We make servo motors and sell them with our own drives to builders of handling, packaging and machine tool axes.
They need a compact synchronous servo motor with a holding brake and an absolute encoder, for axes that must stay put when the power goes.

1. Output: 2.6 Nm at 3000 rpm (820 W) continuously in 40 °C air, without a fan, and 8.2 Nm at peak. The shaft must survive 10.5 Nm.
2. Drive: our present one, with 400 V supply, 600 V link, 3 A continuous and 6 A peak. It gives the brake 24 V ±10%, up to 1 A.
3. Mounting: IEC 60072 FF100, with 96 mm square flange, pilot 80 j6 x 3 and four M6 screws on a 100 mm circle. Plain shaft end 19 k6 x 40 with M6 centre thread.
4. Room: at most 230 mm behind the flange face and 100 mm above the axis, connectors included. At most 6 kg.
5. Shaft load: 600 N across the middle of the shaft end and 200 N inward, for 20,000 hours at 3000 rpm without regreasing.
6. Brake: holds 3.5 Nm hot and without current, with no play.
7. Rotor inertia up to 4 kg cm², brake included. Cogging up to 0.1 Nm.
8. Position: absolute within one turn, 18 bits or finer. A fitter must be able to change the encoder without disturbing the rotor.
9. Cables: our M23 six-pin power cable and our RJ45 signal cable with 24 V. Their outlets turn through 270 and 180 degrees.
10. IP64, against dust and splashed coolant. The drive must be able to read the winding's temperature.
11. 20,000 a year, at a works cost of 240 euros or less.
12. We have winding, assembly, press, machining, grinding and paint lines. Suppliers offer sand, gravity and pressure castings, forgings, extrusions, mouldings, powder metal, springs, rubber parts and circuit boards.

## Design

**What the numbers ask**

- Power: 2.6 Nm x 314 rad/s = 817 W.
- Belt pull: 600 N acts 20 mm in front of the flange face. It loads the front bearing with more than 600 N, so bearing span matters.
- Brake: no play rules out a loose spline, and 3.5 Nm must hold at running temperature.
- Inertia: 4 kg cm² has to cover rotor, shaft and brake.

**Laying out 206 mm**

From the front come flange, locating bearing, brake, rotor, floating bearing and encoder.

| Choice | Taken | Alternative | Why it loses |
|---|---|---|---|
| Body | Bare stator stack between two castings | Round stack shrunk into an aluminium tube | One more bored piece and a shrink fit; the cost aim decides |
| Rotor | 52 mm across, 54 mm long | 60 mm across, 41 mm long at equal gap shear | Taken as solid steel, 4.1 kg cm² against 3.0, before the brake |
| Brake place | Behind the front bearing | Behind the rear bearing | Span falls from 136 to about 94 mm, and bearing life to about 20,000 h, with nothing in hand |
| Brake type | Permanent magnet, armature on a flat spring | Spring-applied disc on a spline | The spline has play |
| Poles | 8 poles, 12 teeth | 10 poles, 12 teeth | Cogs less untreated, but runs at 250 Hz instead of 200, with more iron loss |

**Torque from 54 mm of iron**

Rated torque asks for a gap shear of 2.6 / (2π x 0.026² x 0.054) = 11 kPa. The bore is 53 mm, so the gap is 0.5 mm.

Each tooth carries 75 turns of 0.475 mm wire, four coils to a phase. I expect 93 V per 1000 rpm with cold magnets and 1.4 Nm/A with hot ones:

- Rated current is 2.6 / 1.4 = 1.9 A, against 3 A available.
- Peak is 8.2 / 1.4 = 5.9 A, against 6 A, if the iron stays linear.
- At 3000 rpm the winding makes 279 V. A 600 V link can give about 424 V.

Eight poles and twelve teeth cog 24 times a turn, every 15 degrees. The rotor therefore has four packs, each turned 3.75 degrees from the next. One lamination serves all four: it has four key notches, and each pack uses another.

**Shaft and bearings**

The bearing centres are 136 mm apart and the pull acts 36 mm in front of the first. The rear bearing takes 600 x 36 / 136 = 159 N and the front one 759 N. A 6204 rated at 12.8 kN lasts (12.8 / 0.759)³ = 4,800 million turns, or 26,600 hours. The 6203 behind slides in its seat under a 200 N wave spring, so heat can lengthen the shaft freely. The spring's thrust on the front bearing is 0.26 of the radial load, too little to shorten the life of a C3 bearing. An O-ring in the rear seat stops the 6203's outer ring from creeping.

Bending is highest near the front bearing: 20.1 Nm on the 19.5 mm relief groove gives 28 MPa. A notch factor of 4 makes 112 MPa, where C45 bears about 250 MPa in rotating bending.

The brake body clamps the front bearing's outer ring against a lip in the flange, which saves a retaining plate. Beyond the wave spring's 200 N, an inward push on the shaft is held only by the inner ring's press fit.

**A brake without play**

A ring magnet sits between an inner and an outer pole. Bevels narrow the pole faces to about 705 mm² together. At 1.7 T they pull with about 810 N. The spring takes off up to 130 N, so friction holds 680 x 0.27 x 0.024 = 4.4 Nm, and an estimated 4.1 Nm hot.

A 48 ohm coil takes 0.5 A at 24 V and cancels the magnet. The spring then draws the armature back 0.2 mm onto a stop on the hub. A chosen shim sets that gap, so ordinary tolerances will do elsewhere.

**Insulation and earth**

Moulded caps keep the coils 4 mm from the iron at both ends. Liners and wedges close the slots. The sheets are bonded with baked varnish, so they are insulated from each other. An 80 mm spring pin bears on every sheet's edge and ends in the rear shield, where the earth lead has its own screw.

**Pieces, materials and processes**

At 20,000 a year, dies and moulds pay for themselves. Castings get draft, cored holes and 0.5 mm of stock on machined faces.

| Pieces | Material | Process |
|---|---|---|
| Flange, housing, rear shield, encoder cover | A380 | Die cast, machined, painted |
| Stator, end and rotor laminations | M400-50A, 0.5 mm | Stamped, bonded |
| Slot liner, wedge | PPSU | Extruded, cut to length |
| End caps | PPS-GF40 | Moulded |
| Brake bobbin; coupling disc | PA6-GF30; PPSU | Moulded |
| Shaft | C45 | Turned, milled, ground |
| Brake body, outer pole | Sintered steel | Pressed, machined, ground |
| Armature; brake spring | DC01; spring steel | Stamped; armature also ground |
| Brake hub; centring ring | 6061-T6; brass | Turned |
| Balance discs, encoder plate | 5052-H32 | Stamped, machined |
| Encoder board | FR4 | Etched, populated |
| Rating label | PET | Die cut |

Magnets, bearings, encoder, connectors, seals, wave spring, key and screws are bought.

**An encoder that unplugs**

The 20-bit encoder has its own bearings and sits in a rear module held by four M4 screws. A cross-slotted disc joins its tang to the shaft's and allows for small offsets. Sprung leaves in the disc take up play. To change the module, the fitter removes the screws, pulls it off and parts the sensor's plug. The new encoder's tang is set square to the motor's within 10 degrees.

**Leads that can twist**

Phase and earth leads lie round the axis behind the coils as slack, then rise into the M23 connector. The earth lead has the most slack and comes taut last. Brake leads run through a sleeved channel in the stack. A blind-mating plug connects them as the rotor goes in, and a dowel clocks the flange first. The signal leads have a turn of slack. A Pt1000 on a coil end reports temperature through the encoder's board.

**Order of assembly**

1. Bond, insulate, wind and impregnate the stator.
2. Fit earth lug, wave spring and seat O-ring in the rear shield. Add stator, earth pin and housing, and draw them together with four M5 x 110 screws.
3. Build the rotor with brake, bearings and flange as one unit, and slide it in from the front.
4. Fit the power connector, then the encoder module. Test and paint.

**Check against the brief**

| Target | Verdict |
|---|---|
| 2.6 Nm, 3000 rpm, no fan | Current and voltage suffice; winding temperature to be tested |
| 8.2 Nm peak on 6 A | To be tested; almost no current in hand; if the iron saturates, the coils need more turns, for which the voltage has room |
| Shaft survives 10.5 Nm | Met: 10,500 / 1,245 mm³ = 8.4 MPa shear at the 18.5 mm relief, against about 175 MPa at yield |
| Drive's brake output | Met: 0.55 A at 26.4 V, 0.6 A at 0 °C, of 1 A; release over the voltage range to be tested |
| FF100 flange, shaft end | Met: 96 mm square, pilot 80 j6 x 3, four 6.8 mm holes for M6 on 100 mm; 19 k6 x 40 with M6 |
| 230 mm, 100 mm, 6 kg | Met: 206 mm, or 208 mm as the signal outlet turns past the rear; 88.5 mm; 5.3 kg |
| 600 N, 20,000 h | Fatigue life met, 26,600 h; grease life when hot to be tested |
| 200 N inward | To be tested; the press fit is estimated at 2 kN |
| Brake 3.5 Nm hot | Estimated 4.1 Nm; to be tested |
| No play when held | Met by layout: riveted spring, shrunk hub |
| Inertia 4 kg cm² | Met: 3.4 |
| Cogging 0.1 Nm | Estimated under 0.05; to be tested |
| 18 bits, exchangeable | Met: 20 bits; the coupling's angular error to be tested |
| Outlets 270 and 180 degrees | Met: 330 and 275, the latter about 215 with a bulky signal plug |
| M23 and RJ45 cables | Six-pin M23 and RJ45 with 24 V are fitted; pin order to be checked against the cables |
| IP64 | To be tested |
| Temperature signal | Pt1000 wired to the board; the board's circuit and its protocol with the drive are still to be worked out |
| 240 euros | Not costed; to be summed from quotes before tooling; served by bare stack, die castings, pressed poles and one rotor sheet |

Weak spots still open:

- Only sealing compound and paint keep water out between housing and stack. A leak there calls for a gasket.
- Only the front bearing's own seal closes the shaft opening. If coolant passes, a lip seal must go into the empty 42 mm seat.
- The armature closes steel on steel with no residual gap, so clean release depends on the coil's current. If it sticks, the armature needs a thin non-magnetic layer.
- Bobbin and coupling disc have sharp inside corners, which need radii, and the bobbin's gate needs a moulding check.

design.py (build123d, millimetres) builds the pieces and their assembly, and ends with product, the parts list, where each made piece names the folder of its shop programs. Its other words: bodies: what moves as one, the first standing still; joins: how the copies of a body hold; joints: a tree, each at 0 in the pose drawn; after: joints that move first; holds_by: the pair that keeps a setting, or hand, or load; stops: copies that meet at the end of a range; springs: their two ends; cables: drawn only; order: each copy with the way it comes from, and how far; show: about six seconds of the product at work; stands: false if it is held, hung or bolted down; mounted: what a wall, door or bench holds; bends: pressed aside as the other moves; carries: the load of its use; yearly: how many are made in a year; spec: the ratings, loads, sizes and flows of such a product; drives: what moves each axis. Part 1 of 3:

FILE: design.py
"""Synchronous servo motor: 96 mm flange, 8 poles, 2.6 Nm at 3000 rpm, holding brake, absolute encoder.

Round pieces are built about their own Z, which points from the shaft end to the rear, with Y up.
A name that ends in _AT is a station: a distance behind the flange face.
"""
import functools
import math

from build123d import *


SHAFT_HEIGHT = 48
LENGTH = 206  # flange face to the back of the encoder cover
STOCK = 0.5  # left on cast faces that are machined
LEAD_IN = 0.5
PITCH = {2.5: 0.45, 3: 0.5, 4: 0.7, 5: 0.8, 6: 1.0}
CLEARANCE = {2.5: 2.9, 3: 3.4, 4: 4.5, 5: 5.5}
DRILL_POINT = 140

# Flange: IEC 60072 size FF100, pilot 80 j6, four holes for M6
FLANGE_T, FLANGE_FLAT, FLANGE_CORNER_D, FLANGE_CORNER_R = 10, 30, 120, 6
PILOT_D, PILOT_H = 80, 3
MOUNT_PCD, MOUNT_D, MOUNT_SINK = 100, 6.8, 7.8
RECESS_D, RECESS_FLOOR_D, RECESS_AT, WEB_T = 74, 72.4, 7, 4
BOSS_D, BOSS_TOP_D, BOSS_AT = 49, 47.4, 3
SEAL_SEAT_D, LIP_D = 42, 38.5  # the seat stays empty at IP64
CASE_PCD, CASE_ANGLE, CASE_SCREW = 94, 60.5, (5, 16)
POCKET_D, POCKET_DEPTH, NOTCH_W, NOTCH_DEPTH = 11.4, 5, 8.5, 1.5
BRAKE_PCD, BRAKE_ANGLE, BRAKE_SCREW = 54, 70, (4, 20)
SCALLOP_D, SCALLOP_AT = 8.4, 7.5
SPIGOT_D, SPIGOT_H, SPIGOT_WALL, SPIGOT_PLAY = 78, 6.5, 3.5, 0.04
FRONT_HUB_D, FRONT_HUB_END, SCREW_BOSS_D, RIB_T = 54, 20.5, 9, 3
FLANGE_CORE_DEPTH = 6.5
FLANGE_CORES = [(43, 12, 4, 11), (43, -13, 4, 12), (46.3, 30, 7.6, 8), (42.4, 45, 3.2, 9)]  # radius, angle, width, length
DOWEL_D, DOWEL_L, DOWEL_R, DOWEL_GRIP, DOWEL_PLAY = 3, 12, 43.2, 0.02, 0.03  # clocks the flange before the brake's plug enters
CORD, GLAND_W, GLAND_DEPTH, SEAT_GLAND_DEPTH = 1.5, 2.1, 1.15, 1.3  # O-ring grooves; the floating bearing slides in the last

# Bearings as bore, outside, width, inner ring
FRONT_BEARING, FRONT_BEARING_AT = (20, 47, 14, 27.6), 9  # 6204-2RS C3, locating
REAR_BEARING, REAR_BEARING_AT = (17, 40, 12, 24), 146  # 6203-2RS C3, floating
BEARING_GRIP, FRONT_SEAT_PLAY, REAR_SEAT_PLAY = 0.012, 0.01, 0.02  # m5 on the shaft, H6 and G6 in the shields
SEAL_T, SEAL_LAND = 1, 3
WAVE_SPRING, WAVES = (33, 39, 0.8, 2.5), 4  # bore, outside, two nested turns of strip, fitted height
SHIM = (20, 28, 0.5)  # DIN 988; 0.2 to 0.8 thick in steps of 0.05, chosen for each motor to give the brake its gap

# Stator
SHEET, SHEETS, END_SHEETS = 0.5, 108, 6
STACK_AT, STACK_L = 74, SHEETS * SHEET
STEP_L = END_SHEETS * SHEET  # the round end laminations are the stack's spigots
BORE_D, STACK_SPIGOT_D, TEETH, TOOTH_W = 53, 82, 12, 7
SLOT_MOUTH, SLOT_NECK, SLOT_SHOULDER, SLOT_FLOOR, SLOT_CORNER = 2.6, 27.5, 28.6, 37, 0.9
CORNER_GROOVE_R, SHOULDER_R = 6, 4  # a key reaches each mounting screw along a groove
TIE_ANGLE, TIE_SCREW, TIE_POCKET_D, TIE_POCKET_L = 90 - CASE_ANGLE, (5, 110), 10, 16
CHANNEL_D, CHANNEL_R = 4.5, 42  # the top channel passes the brake leads, the bottom one takes the earth pin
EARTH_PIN_L, EARTH_PIN_FROM = 80, 22  # it bears on the cut edge of every sheet and ends in a boss of the rear shield
LINER_T, LINER_LIP = 0.5, 2.7
WEDGE_W, WEDGE_TOP, WEDGE_STEM, WEDGE_OVERHANG = 6.2, 29.3, 1, 3  # shuts the slot and parts its two phases
CAP_T, CAP_H, CAP_D, CAP_WALL, CAP_LIP_W = 4, 10, 79, 1.5, 8.6  # CAP_T is the creepage path from coil to iron
WING_GAP, WING_W, WING_H = 7, 6, 10  # two wings on the cap carry the brake's socket
COIL_FROM, COIL_TO, COIL_GAP, COIL_TURNS, COIL_WIRE = 29.4, 35.4, 1.4, 75, 0.475
SENSOR = (3.2, 6, 3)  # with the two shrink sleeves of its reinforced insulation

# Housing and rear shield
HOUSING_AT = FLANGE_T
HOUSING_L = STACK_AT + STEP_L - HOUSING_AT
SHIELD_AT, SHIELD_L = STACK_AT + STACK_L - STEP_L, 39
WALL, BAY_W, NOOK_REACH = 3.5, 35, 26.2
HOUSING_DRAFT, SHIELD_DRAFT = (0.6, 1.4), (0.8, 1.7)  # outside, inside
HOUSING_BORE_L, STACK_BORE_L, BAY_FLOOR, NOOK_FLOOR = SPIGOT_H + 1, STEP_L + 0.4, 10, 18.5
HOUSING_CORES = [(43.2, -14, 3.6, 12), (43.4, 13, 3.6, 11)]  # radius, angle, width, length
PANEL_W, PANELS, SEAM_DEPTH = 26, ((20, 0.8), (36, 0.3)), 0.6  # the side panels' two steps as length and depth; the seam crosses top and bottom
REAR_HUB_D, REAR_HUB_FROM, REAR_HOLE_D, SHIELD_POCKET_D = 47, 20, 30, 8
REAR_FLOOR = SHIELD_L - WALL
COVER_SPIGOT_D, COVER_SPIGOT_H = 72, 5.5
EARTH_R, EARTH_ANGLE, EARTH_BOSS_FROM, EARTH_SCREW = 31.5, 135, 24, (4, 8)
WAY_D, WAY_R, WAY_ANGLE = 7, 28.3, 210  # passes the temperature sensor's plug
WAY_DEPTH = 12  # of the drilling under each connector
LABEL = (26, 40, 0.2)

# Shaft: end 19 k6 x 40 to IEC 60072, centre hole DIN 332-D M6
END_D, END_L, END_CHAMFER = 19, 40, 1
CENTRE_THREAD, CENTRE_TAP_L, CENTRE_DRILL_L, CENTRE_BORE, CENTRE_BORE_L, CENTRE_SINK = 6, 17, 21, 6.4, 5, 9.6
HUB_SEAT_D, CORE_SEAT_D, COLLAR_D, COLLAR_L, NECK_D, TAIL_D = 22, 24, 28, 4, 22, 14
HUB_GRIP, CORE_GRIP, RELIEF_W, RELIEF_DEPTH = 0.05, 0.03, 2, 0.25  # the hub is shrunk on at 160 C and keeps half of its grip at 120 C
FLAT_W, FLAT_DEPTH = 6, 0.8  # under the brake hub's set screw
KEY_W, KEY_L, KEY_DEPTH, KEY_PLAY = 4, 45, 3, 0.04  # parallel key DIN 6885 A, sunk deep; it clocks the rotor's packs
TANG_AT, TANG_W, TANG_H, TANG_LEAD = 159.5, 3, 4, 0.8  # turns the encoder

# Rotor
POLES, MAGNET_ROWS, MAGNET_W, MAGNET_SEAT = 8, 4, 15, 22
ROTOR_D, BANDAGE_T, CORE_D = 52, 0.3, 48
LIGHTENING_D, LIGHTENING_PCD = 6.5, 34.5
DISC_D, DISC_T = 51, 3
MAGNET_L, MAGNET_R = STACK_L / MAGNET_ROWS, ROTOR_D / 2 - BANDAGE_T
PACK_SHEETS = SHEETS // MAGNET_ROWS  # each row of magnets has a pack of its own
STAGGER = 360 / math.lcm(TEETH, POLES) / MAGNET_ROWS  # from row to row, so that their cogging cancels
NOTCH_ANGLES = [360 * row / MAGNET_ROWS + 180 / POLES + (row - (MAGNET_ROWS - 1) / 2) * STAGGER for row in range(MAGNET_ROWS)]  # each pack takes the key in another notch

# Permanent-magnet brake
BRAKE_D, BRAKE_AT, BRAKE_BASE_T, BRAKE_RELIEF = 64, 21, 7.5, (41, 1.2)  # 41 is within the abutment size of a 6204
INNER_POLE = (27, 37)
RING_MAGNET = (39.2, 63, 2)
OUTER_POLE_L, OUTER_POLE_WALL, OUTER_POLE_WEB, SHUNT_GAP = 17.5, 3, 3, 1
INNER_POLE_BEVEL, OUTER_POLE_BEVEL, BEVEL_ANGLE, BEVEL_FLAT = 1.5, 1.2, 30, 0.2  # they narrow the pole faces, where the flux crowds
CENTRING_L, CENTRING_GRIP = 4.8, 0.04  # a brass ring fills the shunt gap, centres magnet and outer pole, and carries the pole's torque
BOBBIN_D, BOBBIN_L, BOBBIN_WALL, BRAKE_COIL_D = 57.6, 12, 1.1, 57
BRAKE_LEAD_HOLE, BRAKE_LEAD_FROM = 4, 7
PLUG_R, PLUG_BODY, PLUG_NOSE, SOCKET_W, SOCKET_SPAN, SOCKET_PLAY = 36, (7, 6, 11), (4.6, 2.6, 5), 9, (33.3, 41), 0.2  # they mate as the rotor goes in
ARMATURE_T, BRAKE_GAP, BRAKE_SPRING, SPRING_PRELOAD = 3.5, 0.2, (37, 55, 0.6), 0.12
RIVET_D, RIVET_PCD, RIVET_HOLE, RIVET_WINDOW = 3, 46, 3.1, 6.5
HUB_SLEEVE_D, HUB_PILOT_D, HUB_STOP_D, HUB_FLANGE_D, HUB_COLLAR_D, HUB_END_AT = 26, 28, 36, 56, 37, 65
SET_SCREW = (5, 8)
SHIM_AT = FRONT_BEARING_AT + FRONT_BEARING[2]
HUB_AT = SHIM_AT + SHIM[2]
RING_MAGNET_AT = BRAKE_AT + BRAKE_BASE_T
OUTER_POLE_AT = RING_MAGNET_AT + RING_MAGNET[2]
POLE_FACE_AT = OUTER_POLE_AT + OUTER_POLE_L
BOBBIN_AT = OUTER_POLE_AT + OUTER_POLE_WEB
PLUG_AT = OUTER_POLE_AT + BRAKE_LEAD_FROM
RIVET_GRIP = ARMATURE_T + BRAKE_SPRING[2]
HUB_STOP_AT = POLE_FACE_AT + ARMATURE_T + BRAKE_GAP
HUB_FLANGE_AT = HUB_STOP_AT + SPRING_PRELOAD + BRAKE_SPRING[2]
SET_SCREW_AT = (HUB_FLANGE_AT + ARMATURE_T + HUB_END_AT) / 2

# Encoder module
COVER_AT = SHIELD_AT + SHIELD_L
COVER_L, COVER_D, COVER_END_T, COVER_EDGE_R = LENGTH - COVER_AT, 79, 3, 4
FLUTE_W, FLUTE_L, FLUTE_FLOOR, FLUTE_ANGLE = 3, 24, 37.8, 9  # two grooves along each side of the cover
EAR_D, EAR_H, COVER_SCREW = 10, 8, (4, 16)
PLATE_FROM, PLATE_T, PLATE_PLAY, PLATE_PCD, PLATE_SCREW = 6, 3, 0.08, 63, (3, 10)
PLATE_ANGLE, POST_D = 30, 7
ENCODER_D, ENCODER_L, ENCODER_PILOT, ENCODER_PCD, ENCODER_SCREW = 37, 16, (20, 2), 28, (3, 8)
ENCODER_SHAFT_D = 6
COUPLING_D, COUPLING_WEB, COUPLING_END_PLAY, COUPLING_SLIDE, CHEEK_T = 19.6, 1.5, 0.5, 0.2, 1.6
LEAF_T, LEAF_GAP, LEAF_PAD, COUPLING_GRIP = 1.2, 0.8, 2, 0.15  # a leaf presses each tang on its cheek with 8 N
BOARD_D, BOARD_T, BOARD_FROM, BOARD_PCD, BOARD_ANGLE, BOARD_SCREW = 53, 1.6, 34, 45, 30, (2.5, 6)
BOARD_PLUG_R, BOARD_PLUGS = 21.6, {"link": 90, "encoder": 210, "sensor": 330}  # angles seen from the top side
SENSOR_CONNECTOR, SENSOR_CONNECTOR_R, SENSOR_CONNECTOR_ANGLE = (5, 11, 3.5), 24, 120  # parted when the module is changed
PLATE_AT = COVER_AT + PLATE_FROM
COUPLING_AT, COUPLING_L = TANG_AT + COUPLING_END_PLAY, 2 * TANG_H + COUPLING_WEB

# Power connector: M23 x 1, size 1, six pins, turned right and rearward
POWER_AT, POWER_TURN, POWER_AXIS, POWER_TOP = 145, 45, 73, 88.5
POWER_BARREL_D, POWER_BARREL_L, POWER_SHELL_D, POWER_REACH = 27, 30, 23, 48
POWER_PAD, POWER_PAD_W, POWER_BASE, POWER_BASE_T, POWER_HOLES = 49, 30, 26, 4, 19.8
POWER_NECK_D, POWER_NECK_H, POWER_WAY, POWER_SCREW = 20, 8, 13, (3, 10)
PIN_D, PIN_PCD, INSERT_D, INSERT_FROM, INSERT_TO = 2, 11, 20, 22, 35
POWER_PINS = {"W": 0, "U": 1, "V": 2, "earth": 3, "brake +": 4, "brake -": 5}  # places round the insert: contacts 6, 1, 2, PE, 4 and 5 of the size 1 motor cable

# Signal connector: RJ45 (IEC 60603-7) with two supply contacts
SIGNAL_AT, SIGNAL_PAD, SIGNAL_PAD_W, SIGNAL_BASE, SIGNAL_BASE_T, SIGNAL_HOLES = 187.5, 43, 28, 27, 3, 19
SIGNAL_NECK_D, SIGNAL_NECK_H, SIGNAL_BORE, SIGNAL_SCREW = 16, 3.5, 9, (3, 8)
SIGNAL_WAY = 12  # with its sleeve it passes the 6-way plug, 9.7 over the corners
SIGNAL_BODY = (19, 12, 18)  # wide, high, reach; the power plug passes over it

# Silicone bushes that guard the leads, as hole, bore, length and collar
SENSOR_GROMMET = (WAY_D, 4, PLATE_T, 1)
POWER_SLEEVE, SIGNAL_SLEEVE, CHANNEL_SLEEVE = (POWER_WAY, 11, WALL, 0), (SIGNAL_WAY, 10.8, 7, 0), (CHANNEL_D, 3.4, STACK_L, 0)
BUSH_GRIP = 0.3


def polar(radius, angle):
    return radius * math.cos(math.radians(angle)), radius * math.sin(math.radians(angle))


def spaced(pcd, count, first=0):
    """Points evenly spaced on a pitch circle."""
    return [polar(pcd / 2, first + 360 * k / count) for k in range(count)]


def square(side):
    return [(x * side / 2, y * side / 2) for x, y in ((1, 1), (-1, 1), (-1, -1), (1, -1))]


def lean(depth, angle):
    return depth * math.tan(math.radians(angle))


def tapped(screw, through):
    """Depths of thread and of drilling for a screw that first passes through so much."""
    thread = math.ceil(screw[1] - through + 1.5 * PITCH[screw[0]])
    return thread, thread + math.ceil(4 * PITCH[screw[0]]) / 2


def half_section(*corners):
    """A half section in XZ from corners (r, z) or (r, z, fillet radius)."""
    with BuildSketch() as section:
        Polygon(*[c[:2] for c in corners], align=None)
        for r, z, radius in (c for c in corners if len(c) == 3):
            fillet(section.vertices().sort_by_distance((r, z, 0))[0], radius)
    return Plane.XZ * section.sketch


def ring_section(bore, outside, start, end, edge=0):
    """Half section of a ring, with its four edges broken if edge is given."""
    a, b = bore / 2, outside / 2
    if not edge:
        return half_section((a, start), (b, start), (b, end), (a, end))
    return half_section((a + edge, start), (b - edge, start), (b, start + edge), (b, end - edge),
                        (b - edge, end), (a + edge, end), (a, end - edge), (a, start + edge))


@functools.cache
def blind_hole(d, depth):
    """A drilled hole along +Z, with the drill's point."""
    with BuildPart() as hole:
        revolve(half_section((0, 0), (d / 2, 0), (d / 2, depth), (0, depth + lean(d / 2, 90 - DRILL_POINT / 2))), Axis.Z)
    return hole.part


@functools.cache
def tapped_hole(d, thread, depth):
    """A blind tapped hole along +Z."""
    with BuildPart() as hole:
        add(blind_hole(d - PITCH[d], depth))
        revolve(ring_section(0, d, 0, thread), Axis.Z)
    return hole.part


@functools.cache
def cone(d, height, angle, edge=0):
    """A drafted boss or core that is d across at z = 0 and narrows toward its end at z = height."""
    tip = (d / 2 - lean(abs(height), angle), height)
    with BuildPart() as boss:
        revolve(half_section((0, 0), (d / 2, 0), (*tip, edge) if edge else tip, (0, height)), Axis.Z)
    return boss.part


def drafted(outline, height, angle, edge=0):
    """An outline drawn from z = 0 to z = height with draft, and a radius round its end."""
    with BuildPart() as prism:
        extrude(outline, amount=abs(height), dir=(0, 0, 1))
        draft([f for f in prism.faces() if abs(f.normal_at().Z) < 0.5], Plane.XY, angle)
        if edge:
            fillet(prism.edges().group_by(Axis.Z)[-1], edge)
    return prism.part if height > 0 else prism.part.mirror(Plane.XY)


@functools.cache
def block(length, width, corner, height, angle, edge=0):
    """A drafted rib, pad or core with round corners."""
    with BuildSketch() as outline:
        RectangleRounded(length, width, corner)
    return drafted(outline.sketch, height, angle, edge)


def on_top(height, z):
    """A plane on a pad at that height, whose Z points down into it."""
    return Plane(origin=(0, height, z), x_dir=(1, 0, 0), z_dir=(0, -1, 0))


# ---------------------------------------------------------------- outlines

@functools.cache
def flange_outline():
    """A square whose sides bow in toward blunt corners."""
    corner = polar(FLANGE_CORNER_D / 2, 45)[0]
    with BuildSketch() as outline:
        with BuildLine():
            side = [Line((-FLANGE_FLAT / 2, SHAFT_HEIGHT), (FLANGE_FLAT / 2, SHAFT_HEIGHT)),
                    *(TangentArc((way * FLANGE_FLAT / 2, SHAFT_HEIGHT), (way * corner, corner), tangent=(way, 0)) for way in (1, -1))]
            for turn in (90, 180, 270):
                add([edge.rotate(Axis.Z, turn) for edge in side])
        make_face()
        fillet([v for v in outline.vertices() if abs(v.X) > FLANGE_FLAT < abs(v.Y)], FLANGE_CORNER_R)
    return outline.sketch


@functools.cache
def body_outline():
    """The flange's outline with a groove along each corner."""
    groove = polar(MOUNT_PCD / 2, 45)[0] - CORNER_GROOVE_R
    with BuildSketch() as outline:
        add(flange_outline())
        with Locations(*square(2 * groove + SHAFT_HEIGHT)):
            RectangleRounded(SHAFT_HEIGHT, SHAFT_HEIGHT, CORNER_GROOVE_R, mode=Mode.SUBTRACT)
        fillet(outline.vertices().sort_by_distance((0, 0, 0))[-8:], SHOULDER_R)
    return outline.sketch


def slot_half_width(u):
    """Half the width of a slot between parallel-sided teeth, u from the axis."""
    half = 180 / TEETH
    return lean(u, half) - TOOTH_W / 2 / math.cos(math.radians(half))


def slot_wall():
    """One wall of the slot on +X, from its neck to its floor."""
    return [(SLOT_NECK, SLOT_MOUTH / 2), (SLOT_SHOULDER, slot_half_width(SLOT_SHOULDER)), (SLOT_FLOOR, slot_half_width(SLOT_FLOOR))]


@functools.cache
def slot_outline():
    wall = [(BORE_D / 2 - 1, SLOT_MOUTH / 2), *slot_wall()]
    with BuildSketch() as slot:
        Polygon(*[(u, -v) for u, v in wall], *wall[::-1], align=None)
        fillet([v for v in slot.vertices() if v.X > SLOT_NECK + 0.5], SLOT_CORNER)
    return slot.sketch


# ---------------------------------------------------------------- flange

@functools.cache
def flange_notch():
    """Lowers the thin wall between a screw pocket and the rim."""
    x, y = polar(CASE_PCD / 2, CASE_ANGLE)
    return Pos(x, y + POCKET_D / 2, -STOCK) * block(NOTCH_W + 0.4, POCKET_D, 1, NOTCH_DEPTH + STOCK, 5)


@functools.cache
def flange_casting():
    lip, seat, bearing = LIP_D / 2 - STOCK, SEAL_SEAT_D / 2 - STOCK, FRONT_BEARING[1] / 2 - STOCK
    pilot, spigot, hub = PILOT_D / 2 + STOCK, SPIGOT_D / 2 + STOCK, FRONT_HUB_D / 2
    back, web, hub_end, spigot_end = FLANGE_T + STOCK, RECESS_AT + WEB_T, FRONT_HUB_END + STOCK, FLANGE_T + SPIGOT_H + STOCK
    hollow = SPIGOT_D / 2 - SPIGOT_WALL
    with BuildPart() as casting:
        with Locations((0, 0, -STOCK)):
            add(drafted(flange_outline(), FLANGE_T + 2 * STOCK, 1.5))
        Cylinder(RECESS_D / 2 + 1, 4 * FLANGE_T, mode=Mode.SUBTRACT)
        revolve(half_section(
            (lip - 0.1, RECESS_AT + 1), (lip + 0.1, RECESS_AT - STOCK), (seat - 0.15, RECESS_AT - STOCK, 0.6), (seat + 0.15, BOSS_AT),
            (BOSS_TOP_D / 2, BOSS_AT, 0.8), (BOSS_D / 2, RECESS_AT, 1), (RECESS_FLOOR_D / 2, RECESS_AT, 1), (RECESS_D / 2, -PILOT_H - STOCK),
            (pilot - 0.1, -PILOT_H - STOCK), (pilot + 0.1, -STOCK, 0.6), (pilot + 1.5, -STOCK), (pilot + 1.5, back),
            (spigot + 0.15, back, 0.6), (spigot - 0.1, spigot_end),
            (hollow, spigot_end), (hollow - 0.45, web, 1), (hub + 0.55, web, 1), (hub, hub_end), (bearing + 0.25, hub_end),
            (bearing - 0.3, FRONT_BEARING_AT + STOCK, 0.8), (lip + 0.1, FRONT_BEARING_AT + STOCK)), Axis.Z)
        with Locations((0, 0, web - 1)):
            with PolarLocations(BRAKE_PCD / 2 + 1, 4, BRAKE_ANGLE):
                add(cone(SCREW_BOSS_D, hub_end - web + 1, 3))
            with PolarLocations((hub + hollow) / 2, 8, BRAKE_ANGLE):
                add(block(hollow - hub + 4, RIB_T, 1, SPIGOT_H - 1, 4))
        with Locations((0, 0, BOSS_AT - 1)), PolarLocations(BRAKE_PCD / 2, 4, BRAKE_ANGLE):
            add(cone(SCALLOP_D + 1, SCALLOP_AT - BOSS_AT + 1, 5, 0.4), mode=Mode.SUBTRACT)
        with Locations((0, 0, -STOCK)), PolarLocations(CASE_PCD / 2, 4, CASE_ANGLE):
            add(cone(POCKET_D + 0.1, POCKET_DEPTH + STOCK, 4.5, 0.8), mode=Mode.SUBTRACT)
        with PolarLocations(0, 4):
            add(flange_notch(), mode=Mode.SUBTRACT)
        with Locations((0, 0, back)):  # cored from the back
            with PolarLocations(MOUNT_PCD / 2, 4, 45):
                add(cone(MOUNT_D - 0.2, -FLANGE_T - 2 * STOCK, 3), mode=Mode.SUBTRACT)
            with PolarLocations(CASE_PCD / 2, 4, CASE_ANGLE):
                add(cone(CLEARANCE[CASE_SCREW[0]] - 0.3, POCKET_DEPTH - back, 4.5), mode=Mode.SUBTRACT)
            for radius, angle, width, length in FLANGE_CORES:
                with PolarLocations(radius, 4, angle):
                    add(block(width, length, width / 2 - 0.1, -FLANGE_CORE_DEPTH, 4, 0.8), mode=Mode.SUBTRACT)
    return casting.part


def flange_front_cut():
    """Turned outline of pilot and mounting face, from the inside outward."""
    pilot = PILOT_D / 2
    return [(RECESS_D / 2 - 1, -PILOT_H), (pilot - LEAD_IN, -PILOT_H), (pilot, LEAD_IN - PILOT_H), (pilot, 0), (FLANGE_CORNER_D / 2 + 1, 0)]


def flange_seal_bore():
    seat = SEAL_SEAT_D / 2
    return [(seat + LEAD_IN + 0.5, BOSS_AT - 0.5), (seat, BOSS_AT + LEAD_IN), (seat, RECESS_AT), (LIP_D / 2 - 1, RECESS_AT)]


def flange_back_cut():
    spigot, end = (SPIGOT_D - SPIGOT_PLAY) / 2, FLANGE_T + SPIGOT_H
    return [(SPIGOT_D / 2 - SPIGOT_WALL - 1, end), (spigot - LEAD_IN, end), (spigot, end - 2 * LEAD_IN), (spigot, FLANGE_T), (FLANGE_CORNER_D / 2 + 1, FLANGE_T)]


def flange_bearing_bore():
    seat = (FRONT_BEARING[1] + FRONT_SEAT_PLAY) / 2
    return [(seat + LEAD_IN, FRONT_HUB_END), (seat, FRONT_HUB_END - 2 * LEAD_IN), (seat, FRONT_BEARING_AT), (LIP_D / 2, FRONT_BEARING_AT), (LIP_D / 2, RECESS_AT - 1)]


def beyond(outline, z):
    """What a lathe takes off between an outline and the plane z."""
    return half_section(*outline, (outline[-1][0], z), (outline[0][0], z))


def within(outline):
    """What a lathe takes out between an outline and the axis."""
    return half_section(*outline, (0, outline[-1][1]), (0, outline[0][1]))


FLANGE_GLAND_AT = FLANGE_T + 2
DOWEL_SPOT = (0, -DOWEL_R)
DOWEL_DEPTH = DOWEL_L / 2 + 1.5


def make_flange():
    with BuildPart() as flange:
        add(flange_casting())
        revolve(beyond(flange_front_cut(), -2 * PILOT_H), Axis.Z, mode=Mode.SUBTRACT)
        revolve(beyond(flange_back_cut(), FRONT_HUB_END), Axis.Z, mode=Mode.SUBTRACT)
        revolve(ring_section(0, SPIGOT_D, FRONT_HUB_END, FRONT_HUB_END + 1), Axis.Z, mode=Mode.SUBTRACT)
        revolve(within(flange_seal_bore()), Axis.Z, mode=Mode.SUBTRACT)
        revolve(within(flange_bearing_bore()), Axis.Z, mode=Mode.SUBTRACT)
        revolve(ring_section(SPIGOT_D - 2 * GLAND_DEPTH, SPIGOT_D + 1, FLANGE_GLAND_AT, FLANGE_GLAND_AT + GLAND_W), Axis.Z, mode=Mode.SUBTRACT)
        with Locations(Plane.YX), PolarLocations(MOUNT_PCD / 2, 4, 45):
            CounterSinkHole(MOUNT_D / 2, MOUNT_SINK / 2, counter_sink_angle=90)
        with PolarLocations(CASE_PCD / 2, 4, CASE_ANGLE):
            Hole(CLEARANCE[CASE_SCREW[0]] / 2)
        with PolarLocations(BRAKE_PCD / 2, 4, BRAKE_ANGLE):
            Hole(CLEARANCE[BRAKE_SCREW[0]] / 2)
        with Locations(Location((*DOWEL_SPOT, FLANGE_T), (180, 0, 0))):
            add(blind_hole(DOWEL_D + DOWEL_PLAY, DOWEL_DEPTH), mode=Mode.SUBTRACT)
    return flange.part


# ---------------------------------------------------------------- housing and rear shield

BAY_TOP = SHAFT_HEIGHT - WALL
BAY_FROM = 26
CORE_CAST_D = STACK_SPIGOT_D - 2 * STOCK + 0.2


def bay(left, right, top, depth, angle):
    """A core that thins the wall under the top side, from x = left to right."""
    corner = min(3.5, (right - left) / 2 - 0.1)
    return Pos((left + right) / 2, (top + BAY_FROM) / 2) * block(right - left, top - BAY_FROM, corner, depth, angle, 0.8)


def thread_core(screw, depth):
    """The tapered hole that is cast where a thread is drilled and tapped."""
    return cone(screw[0] - PITCH[screw[0]] - 0.1, depth, 2.8)


def corner_pocket(d, depth):
    """Cuts the shoulder away round the axis of a tie screw."""
    x, y = polar(CASE_PCD / 2, TIE_ANGLE)
    return Pos(x + TIE_POCKET_D - d / 2, y + TIE_POCKET_D - d / 2) * block(2 * TIE_POCKET_D, 2 * TIE_POCKET_D, d / 2, depth, 2.4, 0.8)


@functools.cache
def housing_core():
    """The room inside: a round middle, a bay under each side, a nook behind each case screw, and the tie screws' holes."""
    inner, end = HOUSING_DRAFT[1], HOUSING_L + STOCK
    with BuildPart() as core:
        with Locations((0, 0, end)):
            add(cone(CORE_CAST_D, HOUSING_BORE_L - end, inner))
            with PolarLocations(0, 4):
                add(bay(-BAY_W / 2 + 1, BAY_W / 2 + 1, BAY_TOP, BAY_FLOOR - end, inner))
                add(bay(0, NOOK_REACH, BAY_TOP - 0.5, NOOK_FLOOR - end, inner))
            with PolarLocations(CASE_PCD / 2, 4, TIE_ANGLE):
                add(cone(CLEARANCE[TIE_SCREW[0]] + 2 * lean(end - TIE_POCKET_L, inner), TIE_POCKET_L - end, inner))
    return core.part


@functools.cache
def housing_casting():
    outer, end = HOUSING_DRAFT[0], HOUSING_L + STOCK
    side = SHAFT_HEIGHT - lean(HOUSING_L, outer)
    with BuildPart() as casting:
        with Locations((0, 0, end)):
            add(drafted(body_outline(), -HOUSING_L - 2 * STOCK, outer))
        add(housing_core(), mode=Mode.SUBTRACT)
        with Locations((0, 0, -STOCK)):
            add(cone(SPIGOT_D - 2 * STOCK + 0.4, HOUSING_BORE_L + STOCK, 3.5), mode=Mode.SUBTRACT)
            with PolarLocations(0, 4):
                add(corner_pocket(TIE_POCKET_D + 1.6, TIE_POCKET_L + STOCK), mode=Mode.SUBTRACT)
            with PolarLocations(CASE_PCD / 2, 4, CASE_ANGLE):
                add(thread_core(CASE_SCREW, CASE_TAP[0]), mode=Mode.SUBTRACT)
            for radius, angle, width, length in HOUSING_CORES:
                with PolarLocations(radius, 4, angle):
                    add(block(width, length, width / 2 - 0.1, HOUSING_BORE_L, 4, 0.8), mode=Mode.SUBTRACT)
            for length, depth in PANELS:
                with PolarLocations(side - depth + PANEL_W / 2, 2):
                    add(block(PANEL_W, PANEL_W - 2 * depth, 1.5, length + STOCK, 0.9), mode=Mode.SUBTRACT)
            with PolarLocations(side - SEAM_DEPTH + PANEL_W / 2, 2, 90):
                add(block(PANEL_W, SPIGOT_D, 1.5, TIE_POCKET_L - 1, 0.9), mode=Mode.SUBTRACT)
    return casting.part


def seat_bore(d, mouth, depth):
    """A bore with a lead-in, from a face at z = mouth; depth has the sign of its way in."""
    edge = math.copysign(2 * LEAD_IN, depth)
    return [(d / 2 + LEAD_IN, mouth), (d / 2, mouth + edge), (d / 2, mouth + depth), (d / 2 - 1.5, mouth + depth)]


def housing_bore():
    return seat_bore(SPIGOT_D, 0, HOUSING_BORE_L + 1)


def stack_bore(mouth, way):
    return seat_bore(STACK_SPIGOT_D + 0.06, mouth, way * STACK_BORE_L)


CASE_TAP = tapped(CASE_SCREW, FLANGE_T - POCKET_DEPTH)
TIE_TAP = tapped(TIE_SCREW, SHIELD_AT - HOUSING_AT - TIE_POCKET_L)
COVER_TAP = tapped(COVER_SCREW, EAR_H)
POWER_TAP = tapped(POWER_SCREW, POWER_BASE_T)
SIGNAL_TAP = tapped(SIGNAL_SCREW, SIGNAL_BASE_T)
LUG_T, LOCK_WASHER = 0.8, (4.3, 9, 0.5)
EARTH_TAP = tapped(EARTH_SCREW, LUG_T)
PLATE_TAP = tapped(PLATE_SCREW, PLATE_T)
BOARD_TAP = (5.2, 6)
EARTH_PIN_SPOT, EARTH_PIN_DEPTH = (0, -CHANNEL_R), STACK_AT + EARTH_PIN_L + 2 - SHIELD_AT - EARTH_PIN_FROM


def make_housing():
    with BuildPart() as housing:
        add(housing_casting())
        for face in (-1, HOUSING_L):
            revolve(ring_section(0, FLANGE_CORNER_D, face, face + 1), Axis.Z, mode=Mode.SUBTRACT)
        revolve(within(housing_bore()), Axis.Z, mode=Mode.SUBTRACT)
        revolve(within(stack_bore(HOUSING_L, -1)), Axis.Z, mode=Mode.SUBTRACT)
        with PolarLocations(CASE_PCD / 2, 4, CASE_ANGLE):
            add(tapped_hole(CASE_SCREW[0], *CASE_TAP), mode=Mode.SUBTRACT)
        with Locations(DOWEL_SPOT):
            add(blind_hole(DOWEL_D - DOWEL_GRIP, DOWEL_DEPTH), mode=Mode.SUBTRACT)
    return housing.part


@functools.cache
def shield_core():
    """As in the housing, but the top keeps two ribs for the connector's screws, and the bottom is deeper for the earth pin."""
    inner, depth, rib = SHIELD_DRAFT[1], REAR_FLOOR - 1, POWER_HOLES / 2
    nook = SHIELD_L - COVER_TAP[1] - 2
    with BuildPart() as core:
        with Locations((0, 0, -STOCK)):
            add(cone(CORE_CAST_D, REAR_FLOOR + STOCK, inner, 1.2))
            with PolarLocations(0, 3, 90, 270):
                add(bay(-BAY_W / 2, BAY_W / 2, BAY_TOP, depth, inner))
                add(bay(0, NOOK_REACH, BAY_TOP - 0.5, nook, inner))
            add(bay(-rib + 2.5, rib - 2.5, BAY_TOP + 1, depth, inner))
            with Locations(Rot(0, 0, 180)):
                add(bay(-rib + 2.5, rib - 2.5, BAY_TOP + 1, depth - 0.5, inner))
            for side in (1, -1):
                add(bay(*sorted((side * (rib + 2.5), side * BAY_W / 2)), BAY_TOP + 0.3, depth, inner))
            add(bay(rib + 3, NOOK_REACH, BAY_TOP - 0.5, nook, inner))
    return core.part


@functools.cache
def shield_casting():
    outer, back = SHIELD_DRAFT[0], SHIELD_L + STOCK
    seat, hub, spigot, hole = REAR_BEARING[1] / 2 - STOCK, REAR_HUB_D / 2, COVER_SPIGOT_D / 2 + STOCK, REAR_HOLE_D / 2
    hollow, spigot_end = COVER_SPIGOT_D / 2 - SPIGOT_WALL, back + COVER_SPIGOT_H
    with BuildPart() as casting:
        with Locations((0, 0, -STOCK)):
            add(drafted(body_outline(), SHIELD_L + 2 * STOCK, outer, 2))
        with Locations((0, POWER_PAD + 0.9 - WALL, -STOCK)):
            add(block(POWER_PAD_W, 2 * WALL, 1.5, SHIELD_L - 3, outer))
        add(shield_core(), mode=Mode.SUBTRACT)
        with Locations((0, 0, -STOCK)), PolarLocations(CASE_PCD / 2, 4, TIE_ANGLE):
            add(thread_core(TIE_SCREW, TIE_TAP[0]), mode=Mode.SUBTRACT)
        with Locations((0, 0, back)):
            with PolarLocations(0, 4):
                add(corner_pocket(SHIELD_POCKET_D, TIE_TAP[1] + 2.5 - back), mode=Mode.SUBTRACT)
            with PolarLocations(CASE_PCD / 2, 4, CASE_ANGLE):
                add(thread_core(COVER_SCREW, -COVER_TAP[0]), mode=Mode.SUBTRACT)
        with Locations((0, 0, REAR_FLOOR + 1)):
            with PolarLocations((hub + CORE_CAST_D / 2) / 2, 4, 45):
                add(block(CORE_CAST_D / 2 - hub + 4, RIB_T + 0.5, 1, -9, 3.5))
            with Locations(polar(EARTH_R, EARTH_ANGLE)):
                add(cone(SCREW_BOSS_D + 0.5, EARTH_BOSS_FROM - REAR_FLOOR - 1, 3))
            with Locations(EARTH_PIN_SPOT):
                add(block(SCREW_BOSS_D + 0.5, SCREW_BOSS_D + 0.5, 2, EARTH_PIN_FROM - REAR_FLOOR - 1, 2.6))
        with Locations((*EARTH_PIN_SPOT, EARTH_PIN_FROM)):
            add(cone(CHANNEL_D - 0.6, EARTH_PIN_DEPTH, 2.8), mode=Mode.SUBTRACT)
        with Locations((*polar(EARTH_R, EARTH_ANGLE), EARTH_BOSS_FROM)):
            add(thread_core(EARTH_SCREW, EARTH_TAP[0]), mode=Mode.SUBTRACT)
        Cylinder(hub - 1, 3 * SHIELD_L, mode=Mode.SUBTRACT)
        revolve(half_section(
            (hole + 0.2, REAR_FLOOR - STOCK), (seat - 0.4, REAR_FLOOR - STOCK, 0.8), (seat + 0.25, REAR_HUB_FROM - STOCK), (hub, REAR_HUB_FROM - STOCK),
            (hub + 0.7, REAR_FLOOR, 0.8), (hub + 2, REAR_FLOOR), (hub + 2, back), (hole + 0.3, back), (hole, REAR_FLOOR + 1)), Axis.Z)
        revolve(half_section((hollow - 1.5, back - 1), (spigot + 1.5, back - 1), (spigot + 1.5, back), (spigot + 0.15, back, 0.6), (spigot - 0.1, spigot_end),
                             (hollow, spigot_end), (hollow - 0.5, back, 0.6), (hollow - 1.5, back)), Axis.Z)
    return casting.part


def shield_back_cut():
    spigot, end = (COVER_SPIGOT_D - SPIGOT_PLAY) / 2, SHIELD_L + COVER_SPIGOT_H
    return [(COVER_SPIGOT_D / 2 - SPIGOT_WALL - 1, end), (spigot - LEAD_IN, end), (spigot, end - 2 * LEAD_IN), (spigot, SHIELD_L), (FLANGE_CORNER_D / 2, SHIELD_L)]


def shield_bearing_bore():
    seat = seat_bore(REAR_BEARING[1] + REAR_SEAT_PLAY, REAR_HUB_FROM, REAR_FLOOR - REAR_HUB_FROM)
    return [(REAR_HUB_D / 2 + 1, REAR_HUB_FROM), *seat[:-1], (REAR_HOLE_D / 2 - 1, REAR_FLOOR)]


SHIELD_GLAND_FROM = SHIELD_L + 1.5
SEAT_GLAND_FROM = REAR_BEARING_AT - SHIELD_AT + (REAR_BEARING[2] - GLAND_W) / 2  # its O-ring keeps the floating ring from creeping


def make_rear_shield():
    with BuildPart() as shield:
        add(shield_casting())
        revolve(ring_section(0, FLANGE_CORNER_D, -1, 0), Axis.Z, mode=Mode.SUBTRACT)
        revolve(within(stack_bore(0, 1)), Axis.Z, mode=Mode.SUBTRACT)
        revolve(within([(REAR_HUB_D / 2 + 1, REAR_HUB_FROM - 1), *shield_bearing_bore()]), Axis.Z, mode=Mode.SUBTRACT)
        revolve(ring_section(0, REAR_BEARING[1] + REAR_SEAT_PLAY + 2 * SEAT_GLAND_DEPTH, SEAT_GLAND_FROM, SEAT_GLAND_FROM + GLAND_W), Axis.Z, mode=Mode.SUBTRACT)
        revolve(beyond(shield_back_cut(), SHIELD_L + 2 * COVER_SPIGOT_H), Axis.Z, mode=Mode.SUBTRACT)
        revolve(ring_section(COVER_SPIGOT_D - 2 * GLAND_DEPTH, COVER_SPIGOT_D + 1, SHIELD_GLAND_FROM, SHIELD_GLAND_FROM + GLAND_W), Axis.Z, mode=Mode.SUBTRACT)
        with PolarLocations(CASE_PCD / 2, 4, TIE_ANGLE):
            add(tapped_hole(TIE_SCREW[0], *TIE_TAP), mode=Mode.SUBTRACT)
        with PolarLocations(CASE_PCD / 2, 4, CASE_ANGLE):
            with Locations(Location((0, 0, SHIELD_L), (180, 0, 0))):
                add(tapped_hole(COVER_SCREW[0], *COVER_TAP), mode=Mode.SUBTRACT)
        with Locations((*polar(EARTH_R, EARTH_ANGLE), EARTH_BOSS_FROM)):
            add(tapped_hole(EARTH_SCREW[0], *EARTH_TAP), mode=Mode.SUBTRACT)
        with Locations((*EARTH_PIN_SPOT, EARTH_PIN_FROM)):
            add(blind_hole(CHANNEL_D, EARTH_PIN_DEPTH), mode=Mode.SUBTRACT)
        with Locations(polar(WAY_R, WAY_ANGLE)):
            Hole(WAY_D / 2)
        with Locations(on_top(POWER_PAD, POWER_AT - SHIELD_AT)):
            Box(2 * POWER_PAD_W, 2 * SHIELD_L, 2, align=(Align.CENTER, Align.CENTER, Align.MAX), mode=Mode.SUBTRACT)
            add(blind_hole(POWER_WAY, WAY_DEPTH), mode=Mode.SUBTRACT)
            with Locations(*square(POWER_HOLES)):
                add(tapped_hole(POWER_SCREW[0], *POWER_TAP), mode=Mode.SUBTRACT)
    return shield.part


def make_rating_label():
    with BuildPart() as label:
        with BuildSketch():
            RectangleRounded(*LABEL[:2], 2)
        extrude(amount=LABEL[2])
    return label.part


# ---------------------------------------------------------------- stator

def lamination(outline):
    with BuildPart() as sheet:
        with BuildSketch():
            add(outline)
            Circle(BORE_D / 2, mode=Mode.SUBTRACT)
            with PolarLocations(0, TEETH, 180 / TEETH):
                add(slot_outline(), mode=Mode.SUBTRACT)
            with PolarLocations(CHANNEL_R, 4):
                Circle(CHANNEL_D / 2, mode=Mode.SUBTRACT)
            with PolarLocations(CASE_PCD / 2, 4, TIE_ANGLE):
                Circle(CLEARANCE[TIE_SCREW[0]] / 2, mode=Mode.SUBTRACT)
        extrude(amount=SHEET)
    return sheet.part


def make_stator_lamination():
    return lamination(body_outline())


def make_end_lamination():
    return lamination(Circle(STACK_SPIGOT_D / 2))


def liner_path():
    """The liner's outer face from one lip round the slot to the other."""
    neck, shoulder, floor = (Vector(*p) for p in slot_wall())
    lip = shoulder + (neck - shoulder).normalized() * LINER_LIP
    half = [(p.X, p.Y) for p in (lip, shoulder, floor)]
    return [(u, -v) for u, v in half] + half[::-1]


LINER_L = STACK_L + 2 * CAP_T


def make_slot_liner():
    with BuildPart() as liner:
        with BuildSketch():
            with BuildLine():
                FilletPolyline(*liner_path(), radius=SLOT_CORNER)
                offset(amount=LINER_T, side=Side.LEFT)
            make_face()
        extrude(amount=LINER_L)
    return liner.part


def make_slot_wedge():
    """A tee: its head lies on the liner's lips, and its stem stands between the two coils."""
    neck, shoulder, _ = (Vector(*p) for p in slot_wall())
    rise = (shoulder - neck).normalized()
    on_lip = [(neck.X + (v - neck.Y) * rise.X / rise.Y + LINER_T / rise.Y, v) for v in (SLOT_MOUTH / 2 + 0.2, WEDGE_W / 2)]
    half = [*on_lip, (WEDGE_TOP, WEDGE_W / 2), (WEDGE_TOP, WEDGE_STEM / 2), (SLOT_FLOOR - LINER_T - 0.1, WEDGE_STEM / 2)]
    with BuildPart() as wedge:
        with BuildSketch():
            Polygon(*[(u, -v) for u, v in half], *half[::-1], align=None)
        extrude(amount=LINER_L + 2 * WEDGE_OVERHANG)
    return wedge.part


@functools.cache
def cap_pockets():
    """They core the cap's teeth from the side of the stack."""
    with BuildPart() as pockets:
        with PolarLocations((SLOT_SHOULDER + SLOT_FLOOR) / 2 + 0.2, TEETH):
            add(block(SLOT_FLOOR - SLOT_SHOULDER + 1, TOOTH_W - 2 * CAP_WALL, 1, CAP_T - CAP_WALL, 1, 0.4))
    return pockets.part


@functools.cache
def cap_wings():
    """They go on from the cap's wall."""
    outside, inside = CAP_D / 2 - 0.1, CAP_D / 2 - CAP_WALL + 0.1
    with BuildPart() as wings:
        with Locations(*[(side * (WING_GAP + WING_W) / 2, outside, CAP_H) for side in (1, -1)]):
            add(block(WING_W, 2 * WING_W, 0.5, WING_H, 1))
        revolve(half_section((inside, CAP_H), (outside, CAP_H), (outside - 0.1, CAP_H + WING_H), (inside + 0.1, CAP_H + WING_H)), Axis.Z, mode=Mode.INTERSECT)
    return wings.part


def make_end_cap():
    outside = CAP_D / 2
    with BuildPart() as cap:
        revolve(half_section((BORE_D / 2 + 0.3, 0), (outside + 0.05, 0), (outside, CAP_T), (BORE_D / 2 + 0.35, CAP_T)), Axis.Z)
        with Locations((0, 0, CAP_T)), PolarLocations(0, TEETH, 180 / TEETH):
            add(drafted(offset(slot_outline(), 0.05, kind=Kind.INTERSECTION, mode=Mode.PRIVATE), -CAP_T, 0.6), mode=Mode.SUBTRACT)
        add(cap_pockets(), mode=Mode.SUBTRACT)
        revolve(half_section((outside - CAP_WALL, CAP_T), (outside, CAP_T), (outside - 0.1, CAP_H), (outside - CAP_WALL + 0.1, CAP_H)), Axis.Z)
        add(cap_wings())
        with Locations((0, 0, CAP_T)), PolarLocations(BORE_D / 2 + 1, TEETH):
            add(block(1.2, CAP_LIP_W, 0.4, CAP_H - CAP_T, 0.7))
    return cap.part


COIL_INSIDE = TOOTH_W / 2 + LINER_T


def coil_build(a):
    """How thick a coil is wound, a from the axis."""
    return lean(a, 180 / TEETH) - COIL_GAP / 2 - COIL_INSIDE


def make_coil():
    """The winding on the tooth on +X, about the middle of the stack."""
    with BuildPart() as coil:
        for a in (COIL_FROM, COIL_TO):
            with BuildSketch(Plane.YZ.offset(a)):
                RectangleRounded(2 * (COIL_INSIDE + coil_build(a)), LINER_L + 2 * coil_build(a), coil_build(a) + 0.5)
        loft()
        Box(CAP_D, 2 * COIL_INSIDE, LINER_L, mode=Mode.SUBTRACT)
    return coil.part


def make_temperature_sensor():
    with BuildPart() as sensor:
        Box(*SENSOR, align=(Align.CENTER, Align.CENTER, Align.MIN))
        fillet(sensor.edges().filter_by(Axis.Y), 1)
    return sensor.part

def make_earth_pin():
    """A slotted spring pin as fitted; its slot faces the axis."""
    with BuildPart() as pin:
        Cylinder(CHANNEL_D / 2, EARTH_PIN_L, align=(Align.CENTER, Align.CENTER, Align.MIN))
        chamfer(pin.edges().filter_by(GeomType.CIRCLE), 0.4)
        Hole(CHANNEL_D / 2 - 1)
        Box(0.3, CHANNEL_D, 2 * EARTH_PIN_L, align=(Align.CENTER, Align.MIN, Align.CENTER), mode=Mode.SUBTRACT)
    return pin.part


# ---------------------------------------------------------------- shaft and rotor

COLLAR_AT = STACK_AT + STACK_L + DISC_T
TAIL_AT = REAR_BEARING_AT + REAR_BEARING[2] + 0.5
HUB_SEAT_AT = HUB_AT + RELIEF_W + 1  # the hub overhangs its seat, so that the bearing bears on shim and hub
KEY_AT = STACK_AT + STACK_L / 2
# Ground seats as diameter, free end and shoulder
SHAFT_SEATS = [(END_D + 0.01, -END_L, 0), (FRONT_BEARING[0] + BEARING_GRIP, 0, HUB_SEAT_AT), (HUB_SEAT_D + HUB_GRIP, HUB_SEAT_AT, HUB_END_AT),
               (CORE_SEAT_D + CORE_GRIP, HUB_END_AT, COLLAR_AT), (REAR_BEARING[0] + BEARING_GRIP, TAIL_AT, REAR_BEARING_AT)]


def shaft_front(stock=0):
    """Outline from the shaft end to the back of the collar."""
    outline = []
    for (d, start, end), (rise, run) in zip(SHAFT_SEATS, ((END_CHAMFER, END_CHAMFER), (0.3, 0.6), (0.4, 0.8), (0.3, 0.8))):
        outline += [(d / 2 - rise, start), (d / 2 + stock, start + run * (1 + stock / rise)), (d / 2 + stock, end)]
    return outline + [(COLLAR_D / 2 - 0.3, COLLAR_AT), (COLLAR_D / 2, COLLAR_AT + 0.3), (COLLAR_D / 2, COLLAR_AT + COLLAR_L)]


def shaft_rear(stock=0):
    """Outline from the tang to the back of the collar."""
    seat, end, collar = SHAFT_SEATS[-1][0] / 2, TANG_AT + TANG_H, COLLAR_AT + COLLAR_L
    return [(TAIL_D / 2 - LEAD_IN, end), (TAIL_D / 2, end - LEAD_IN), (TAIL_D / 2, TAIL_AT, 0.8), (seat - 0.4, TAIL_AT), (seat + stock, TAIL_AT - 0.8 - 2 * stock),
            (seat + stock, REAR_BEARING_AT), (NECK_D / 2, REAR_BEARING_AT), (NECK_D / 2, collar, 1), (COLLAR_D / 2, collar)]


KEY_SEAT = on_top(CORE_SEAT_D / 2 - KEY_DEPTH + KEY_W, KEY_AT).location


def make_rotor_key():
    with BuildPart() as key:
        with BuildSketch():
            SlotOverall(KEY_L, KEY_W, rotation=90)
        extrude(amount=KEY_W)
    return key.part


@functools.cache
def tang_sides():
    """What is milled off beside a tang that lies along X and ends at z = 0, with its lead-in."""
    flank = TANG_W / 2
    with BuildPart() as sides:
        with BuildSketch(Plane.YZ):
            Polygon((flank - TANG_LEAD, 0), (flank, -TANG_LEAD), (flank, -TANG_H), (TAIL_D, -TANG_H), (TAIL_D, 0), align=None)
            mirror(about=Plane.YZ)
        extrude(amount=TAIL_D, both=True)
    return sides.part


def make_shaft():
    sink = (CENTRE_SINK - CENTRE_BORE) / 2 / math.tan(math.radians(30))
    with BuildPart() as shaft:
        revolve(half_section((0, -END_L), *shaft_front(), *shaft_rear()[-2::-1], (0, TANG_AT + TANG_H)), Axis.Z)
        for d, start, end in SHAFT_SEATS:
            revolve(ring_section(d - 2 * RELIEF_DEPTH, d + 1, end, end + math.copysign(RELIEF_W, start - end)), Axis.Z, mode=Mode.SUBTRACT)
        with Locations((0, 0, -END_L)):
            add(tapped_hole(CENTRE_THREAD, CENTRE_TAP_L, CENTRE_DRILL_L), mode=Mode.SUBTRACT)
            add(blind_hole(CENTRE_BORE, CENTRE_BORE_L), mode=Mode.SUBTRACT)
            add(cone(CENTRE_SINK, sink + 0.5, 30), mode=Mode.SUBTRACT)
        with Locations((0, HUB_SEAT_D / 2 - FLAT_DEPTH, SET_SCREW_AT)):
            Box(HUB_SEAT_D, 2, FLAT_W, align=(Align.CENTER, Align.MIN, Align.CENTER), mode=Mode.SUBTRACT)
        with Locations(KEY_SEAT):
            add(make_rotor_key(), mode=Mode.SUBTRACT)
        with Locations((0, 0, TANG_AT + TANG_H)):
            add(tang_sides(), mode=Mode.SUBTRACT)
    return shaft.part


@functools.cache
def rotor_outline():
    """Eight magnet seats between nibs."""
    with BuildSketch() as outline:
        Circle(CORE_D / 2)
        with PolarLocations(MAGNET_SEAT + 2, POLES):
            Rectangle(4, MAGNET_W + 0.1, mode=Mode.SUBTRACT)
    return outline.sketch


@functools.cache
def rotor_bore():
    """Round, with a notch for each row."""
    floor = CORE_SEAT_D / 2 - KEY_DEPTH + KEY_W + 0.3
    with BuildSketch() as bore:
        Circle(CORE_SEAT_D / 2)
        for angle in NOTCH_ANGLES:
            with PolarLocations(floor - KEY_W / 2, 1, angle):
                RectangleRounded(KEY_W, KEY_W + KEY_PLAY, 0.3)
    return bore.sketch


def make_rotor_lamination():
    with BuildPart() as sheet:
        with BuildSketch():
            add(rotor_outline())
            add(rotor_bore(), mode=Mode.SUBTRACT)
            with PolarLocations(LIGHTENING_PCD / 2, POLES):
                Circle(LIGHTENING_D / 2, mode=Mode.SUBTRACT)
        extrude(amount=SHEET)
    return sheet.part


def make_magnet():
    with BuildPart() as magnet:
        with BuildSketch():
            Circle(MAGNET_R)
            with Locations((MAGNET_SEAT, 0)):
                Rectangle(MAGNET_W, MAGNET_W, align=(Align.MIN, Align.CENTER), mode=Mode.INTERSECT)
        extrude(amount=MAGNET_L)
    return magnet.part


def ring(bore, outside, length, edge=0):
    with BuildPart() as piece:
        revolve(ring_section(bore, outside, 0, length, edge), Axis.Z)
    return piece.part


def make_bandage():
    return ring(2 * MAGNET_R, ROTOR_D, STACK_L)


def make_shim():
    return ring(SHIM[0] + 0.1, *SHIM[1:])


def make_balance_disc():
    return ring(CORE_SEAT_D, DISC_D, DISC_T)


# ---------------------------------------------------------------- brake

def pole_bevel(bore, width, face, stock=0):
    """Outline from a pole's bore to its face; it starts with a flat, which keeps the punch's edge blunt."""
    floor = face - lean(width - BEVEL_FLAT, BEVEL_ANGLE)
    return [(bore, floor), (bore + BEVEL_FLAT, floor), (bore + width + lean(stock, 90 - BEVEL_ANGLE), face + stock)]


def brake_body_seat():
    """The recess that centres the brake on the bearing and clamps its outer ring."""
    depth, (relief, deeper) = SHIM_AT - BRAKE_AT, BRAKE_RELIEF
    seat = FRONT_BEARING[1] / 2 + 0.02
    return [(seat + 0.3, 0), (seat, 0.3), (seat, depth), (relief / 2, depth), (relief / 2 - deeper, depth + deeper), (INNER_POLE[0] / 2, depth + deeper)]


def brake_body_back():
    """Turned outline of the inner pole and the magnet's seat."""
    pole, end = (INNER_POLE[1] + CENTRING_GRIP) / 2, POLE_FACE_AT - BRAKE_AT
    return [(pole - 0.15, end), (pole, end - LEAD_IN), (pole, BRAKE_BASE_T, 0.5), (BRAKE_D / 2, BRAKE_BASE_T)]


def brake_body_blank(turning, grinding):
    """The base and the inner pole as pressed, with stock for lathe and grinder."""
    bore, pole = (d / 2 for d in INNER_POLE)
    end, back = POLE_FACE_AT - BRAKE_AT + grinding, BRAKE_BASE_T + turning
    with BuildPart() as blank:
        revolve(half_section((bore, -turning), *pole_bevel(bore, INNER_POLE_BEVEL, POLE_FACE_AT - BRAKE_AT, grinding), (pole + turning, end),
                             (pole + turning, back, 0.8), (BRAKE_D / 2, back), (BRAKE_D / 2, -turning)), Axis.Z)
    return blank.part


def make_brake_body():
    bore = INNER_POLE[0] / 2
    with BuildPart() as body:
        revolve(half_section((bore, 0), *pole_bevel(bore, INNER_POLE_BEVEL, POLE_FACE_AT - BRAKE_AT), *brake_body_back(), (BRAKE_D / 2, 0)), Axis.Z)
        revolve(within(brake_body_seat()), Axis.Z, mode=Mode.SUBTRACT)
        with PolarLocations(BRAKE_PCD / 2, 4, BRAKE_ANGLE):
            Hole(BRAKE_SCREW[0] / 2)
    return body.part


def make_brake_magnet():
    return ring(*RING_MAGNET)


CENTRING_D = INNER_POLE[1] + 2 * SHUNT_GAP


def centring_bore():
    bore = INNER_POLE[1] / 2
    return [(bore + LEAD_IN, 0), (bore, LEAD_IN), (bore, CENTRING_L)]


def make_centring_ring():
    outside = (CENTRING_D + CENTRING_GRIP) / 2
    with BuildPart() as centring:
        revolve(half_section(*centring_bore(), (outside, CENTRING_L), (outside, 0)), Axis.Z)
    return centring.part


def outer_pole_bore():
    return [(CENTRING_D / 2 + 0.3, 0), (CENTRING_D / 2, LEAD_IN), (CENTRING_D / 2, OUTER_POLE_WEB)]


def make_outer_pole():
    outside, wall = BRAKE_D / 2, OUTER_POLE_WALL
    with BuildPart() as pole:
        revolve(half_section(*outer_pole_bore(), (outside - wall, OUTER_POLE_WEB), *pole_bevel(outside - wall, OUTER_POLE_BEVEL, OUTER_POLE_L),
                             (outside, OUTER_POLE_L), (outside, 0)), Axis.Z)
        with Locations(on_top(outside + 1, BRAKE_LEAD_FROM)):
            add(blind_hole(BRAKE_LEAD_HOLE, 2 * wall), mode=Mode.SUBTRACT)
    return pole.part


PLUG_END = PLUG_BODY[2] - BRAKE_LEAD_HOLE
SOCKET_AT = PLUG_AT + PLUG_END + 0.5


def make_brake_plug():
    """It sits on the outer pole, with a hollow peg in the lead hole; z = 0 is the middle of that hole."""
    (width, height, length), rim = PLUG_BODY, BRAKE_D / 2
    with BuildPart() as plug:
        with Locations((0, rim + height, PLUG_END)):
            Box(width, height + 1, length, align=(Align.CENTER, Align.MAX, Align.MAX))
        Cylinder(rim, 2 * length, mode=Mode.SUBTRACT)
        with BuildSketch(Plane.XY.offset(PLUG_END)), Locations((0, PLUG_R)):
            Rectangle(*PLUG_NOSE[:2])
        extrude(amount=PLUG_NOSE[2])
        chamfer(plug.edges().group_by(Axis.Z)[-1], 0.8)
        with BuildSketch(on_top(rim + 1, 0)):
            Circle(BRAKE_LEAD_HOLE / 2)
            Circle(BRAKE_LEAD_HOLE / 2 - 0.5, mode=Mode.SUBTRACT)
        extrude(amount=OUTER_POLE_WALL + 1)
    return plug.part


def make_brake_socket():
    """Its grooves slide onto the wings of the front end cap; z = 0 is its mouth."""
    (low, high), length = SOCKET_SPAN, STACK_AT - CAP_H - SOCKET_AT
    with BuildPart() as housing:
        with Locations((0, low)):
            Box(SOCKET_W, high - low, length, align=(Align.CENTER, Align.MIN, Align.MIN))
        with Locations((0, PLUG_R)):
            Box(PLUG_NOSE[0] + 2 * SOCKET_PLAY, PLUG_NOSE[1] + 2 * SOCKET_PLAY, 2 * PLUG_NOSE[2], mode=Mode.SUBTRACT)
        chamfer(housing.faces().sort_by(Axis.Z)[0].inner_wires()[0].edges(), LEAD_IN)
        with Locations(Location((0, 0, length + CAP_H), (0, 180, 0))):
            add(cap_wings(), mode=Mode.SUBTRACT)
    return housing.part


BOBBIN_BORE = INNER_POLE[1] + 0.2


def make_brake_bobbin():
    bore, rim, wall = BOBBIN_BORE / 2, BOBBIN_D / 2, BOBBIN_WALL
    barrel = bore + wall
    with BuildPart() as bobbin:
        revolve(half_section((bore + 0.11, 0), (rim, 0), (rim, wall - 0.2), (barrel, wall), (barrel, BOBBIN_L - wall), (rim, BOBBIN_L - wall + 0.2),
                             (rim, BOBBIN_L), (bore, BOBBIN_L)), Axis.Z)
    return bobbin.part


def make_brake_coil():
    return ring(BOBBIN_BORE + 2 * BOBBIN_WALL, BRAKE_COIL_D, BOBBIN_L - 2 * BOBBIN_WALL)


ARMATURE_BORE = HUB_PILOT_D + 0.2


def make_armature():
    with BuildPart() as armature:
        add(ring(ARMATURE_BORE, BRAKE_D, ARMATURE_T))
        with PolarLocations(RIVET_PCD / 2, 3):
            Hole(RIVET_HOLE / 2)
        with PolarLocations(RIVET_PCD / 2, 3, 60):
            Hole(RIVET_WINDOW / 2)
    return armature.part
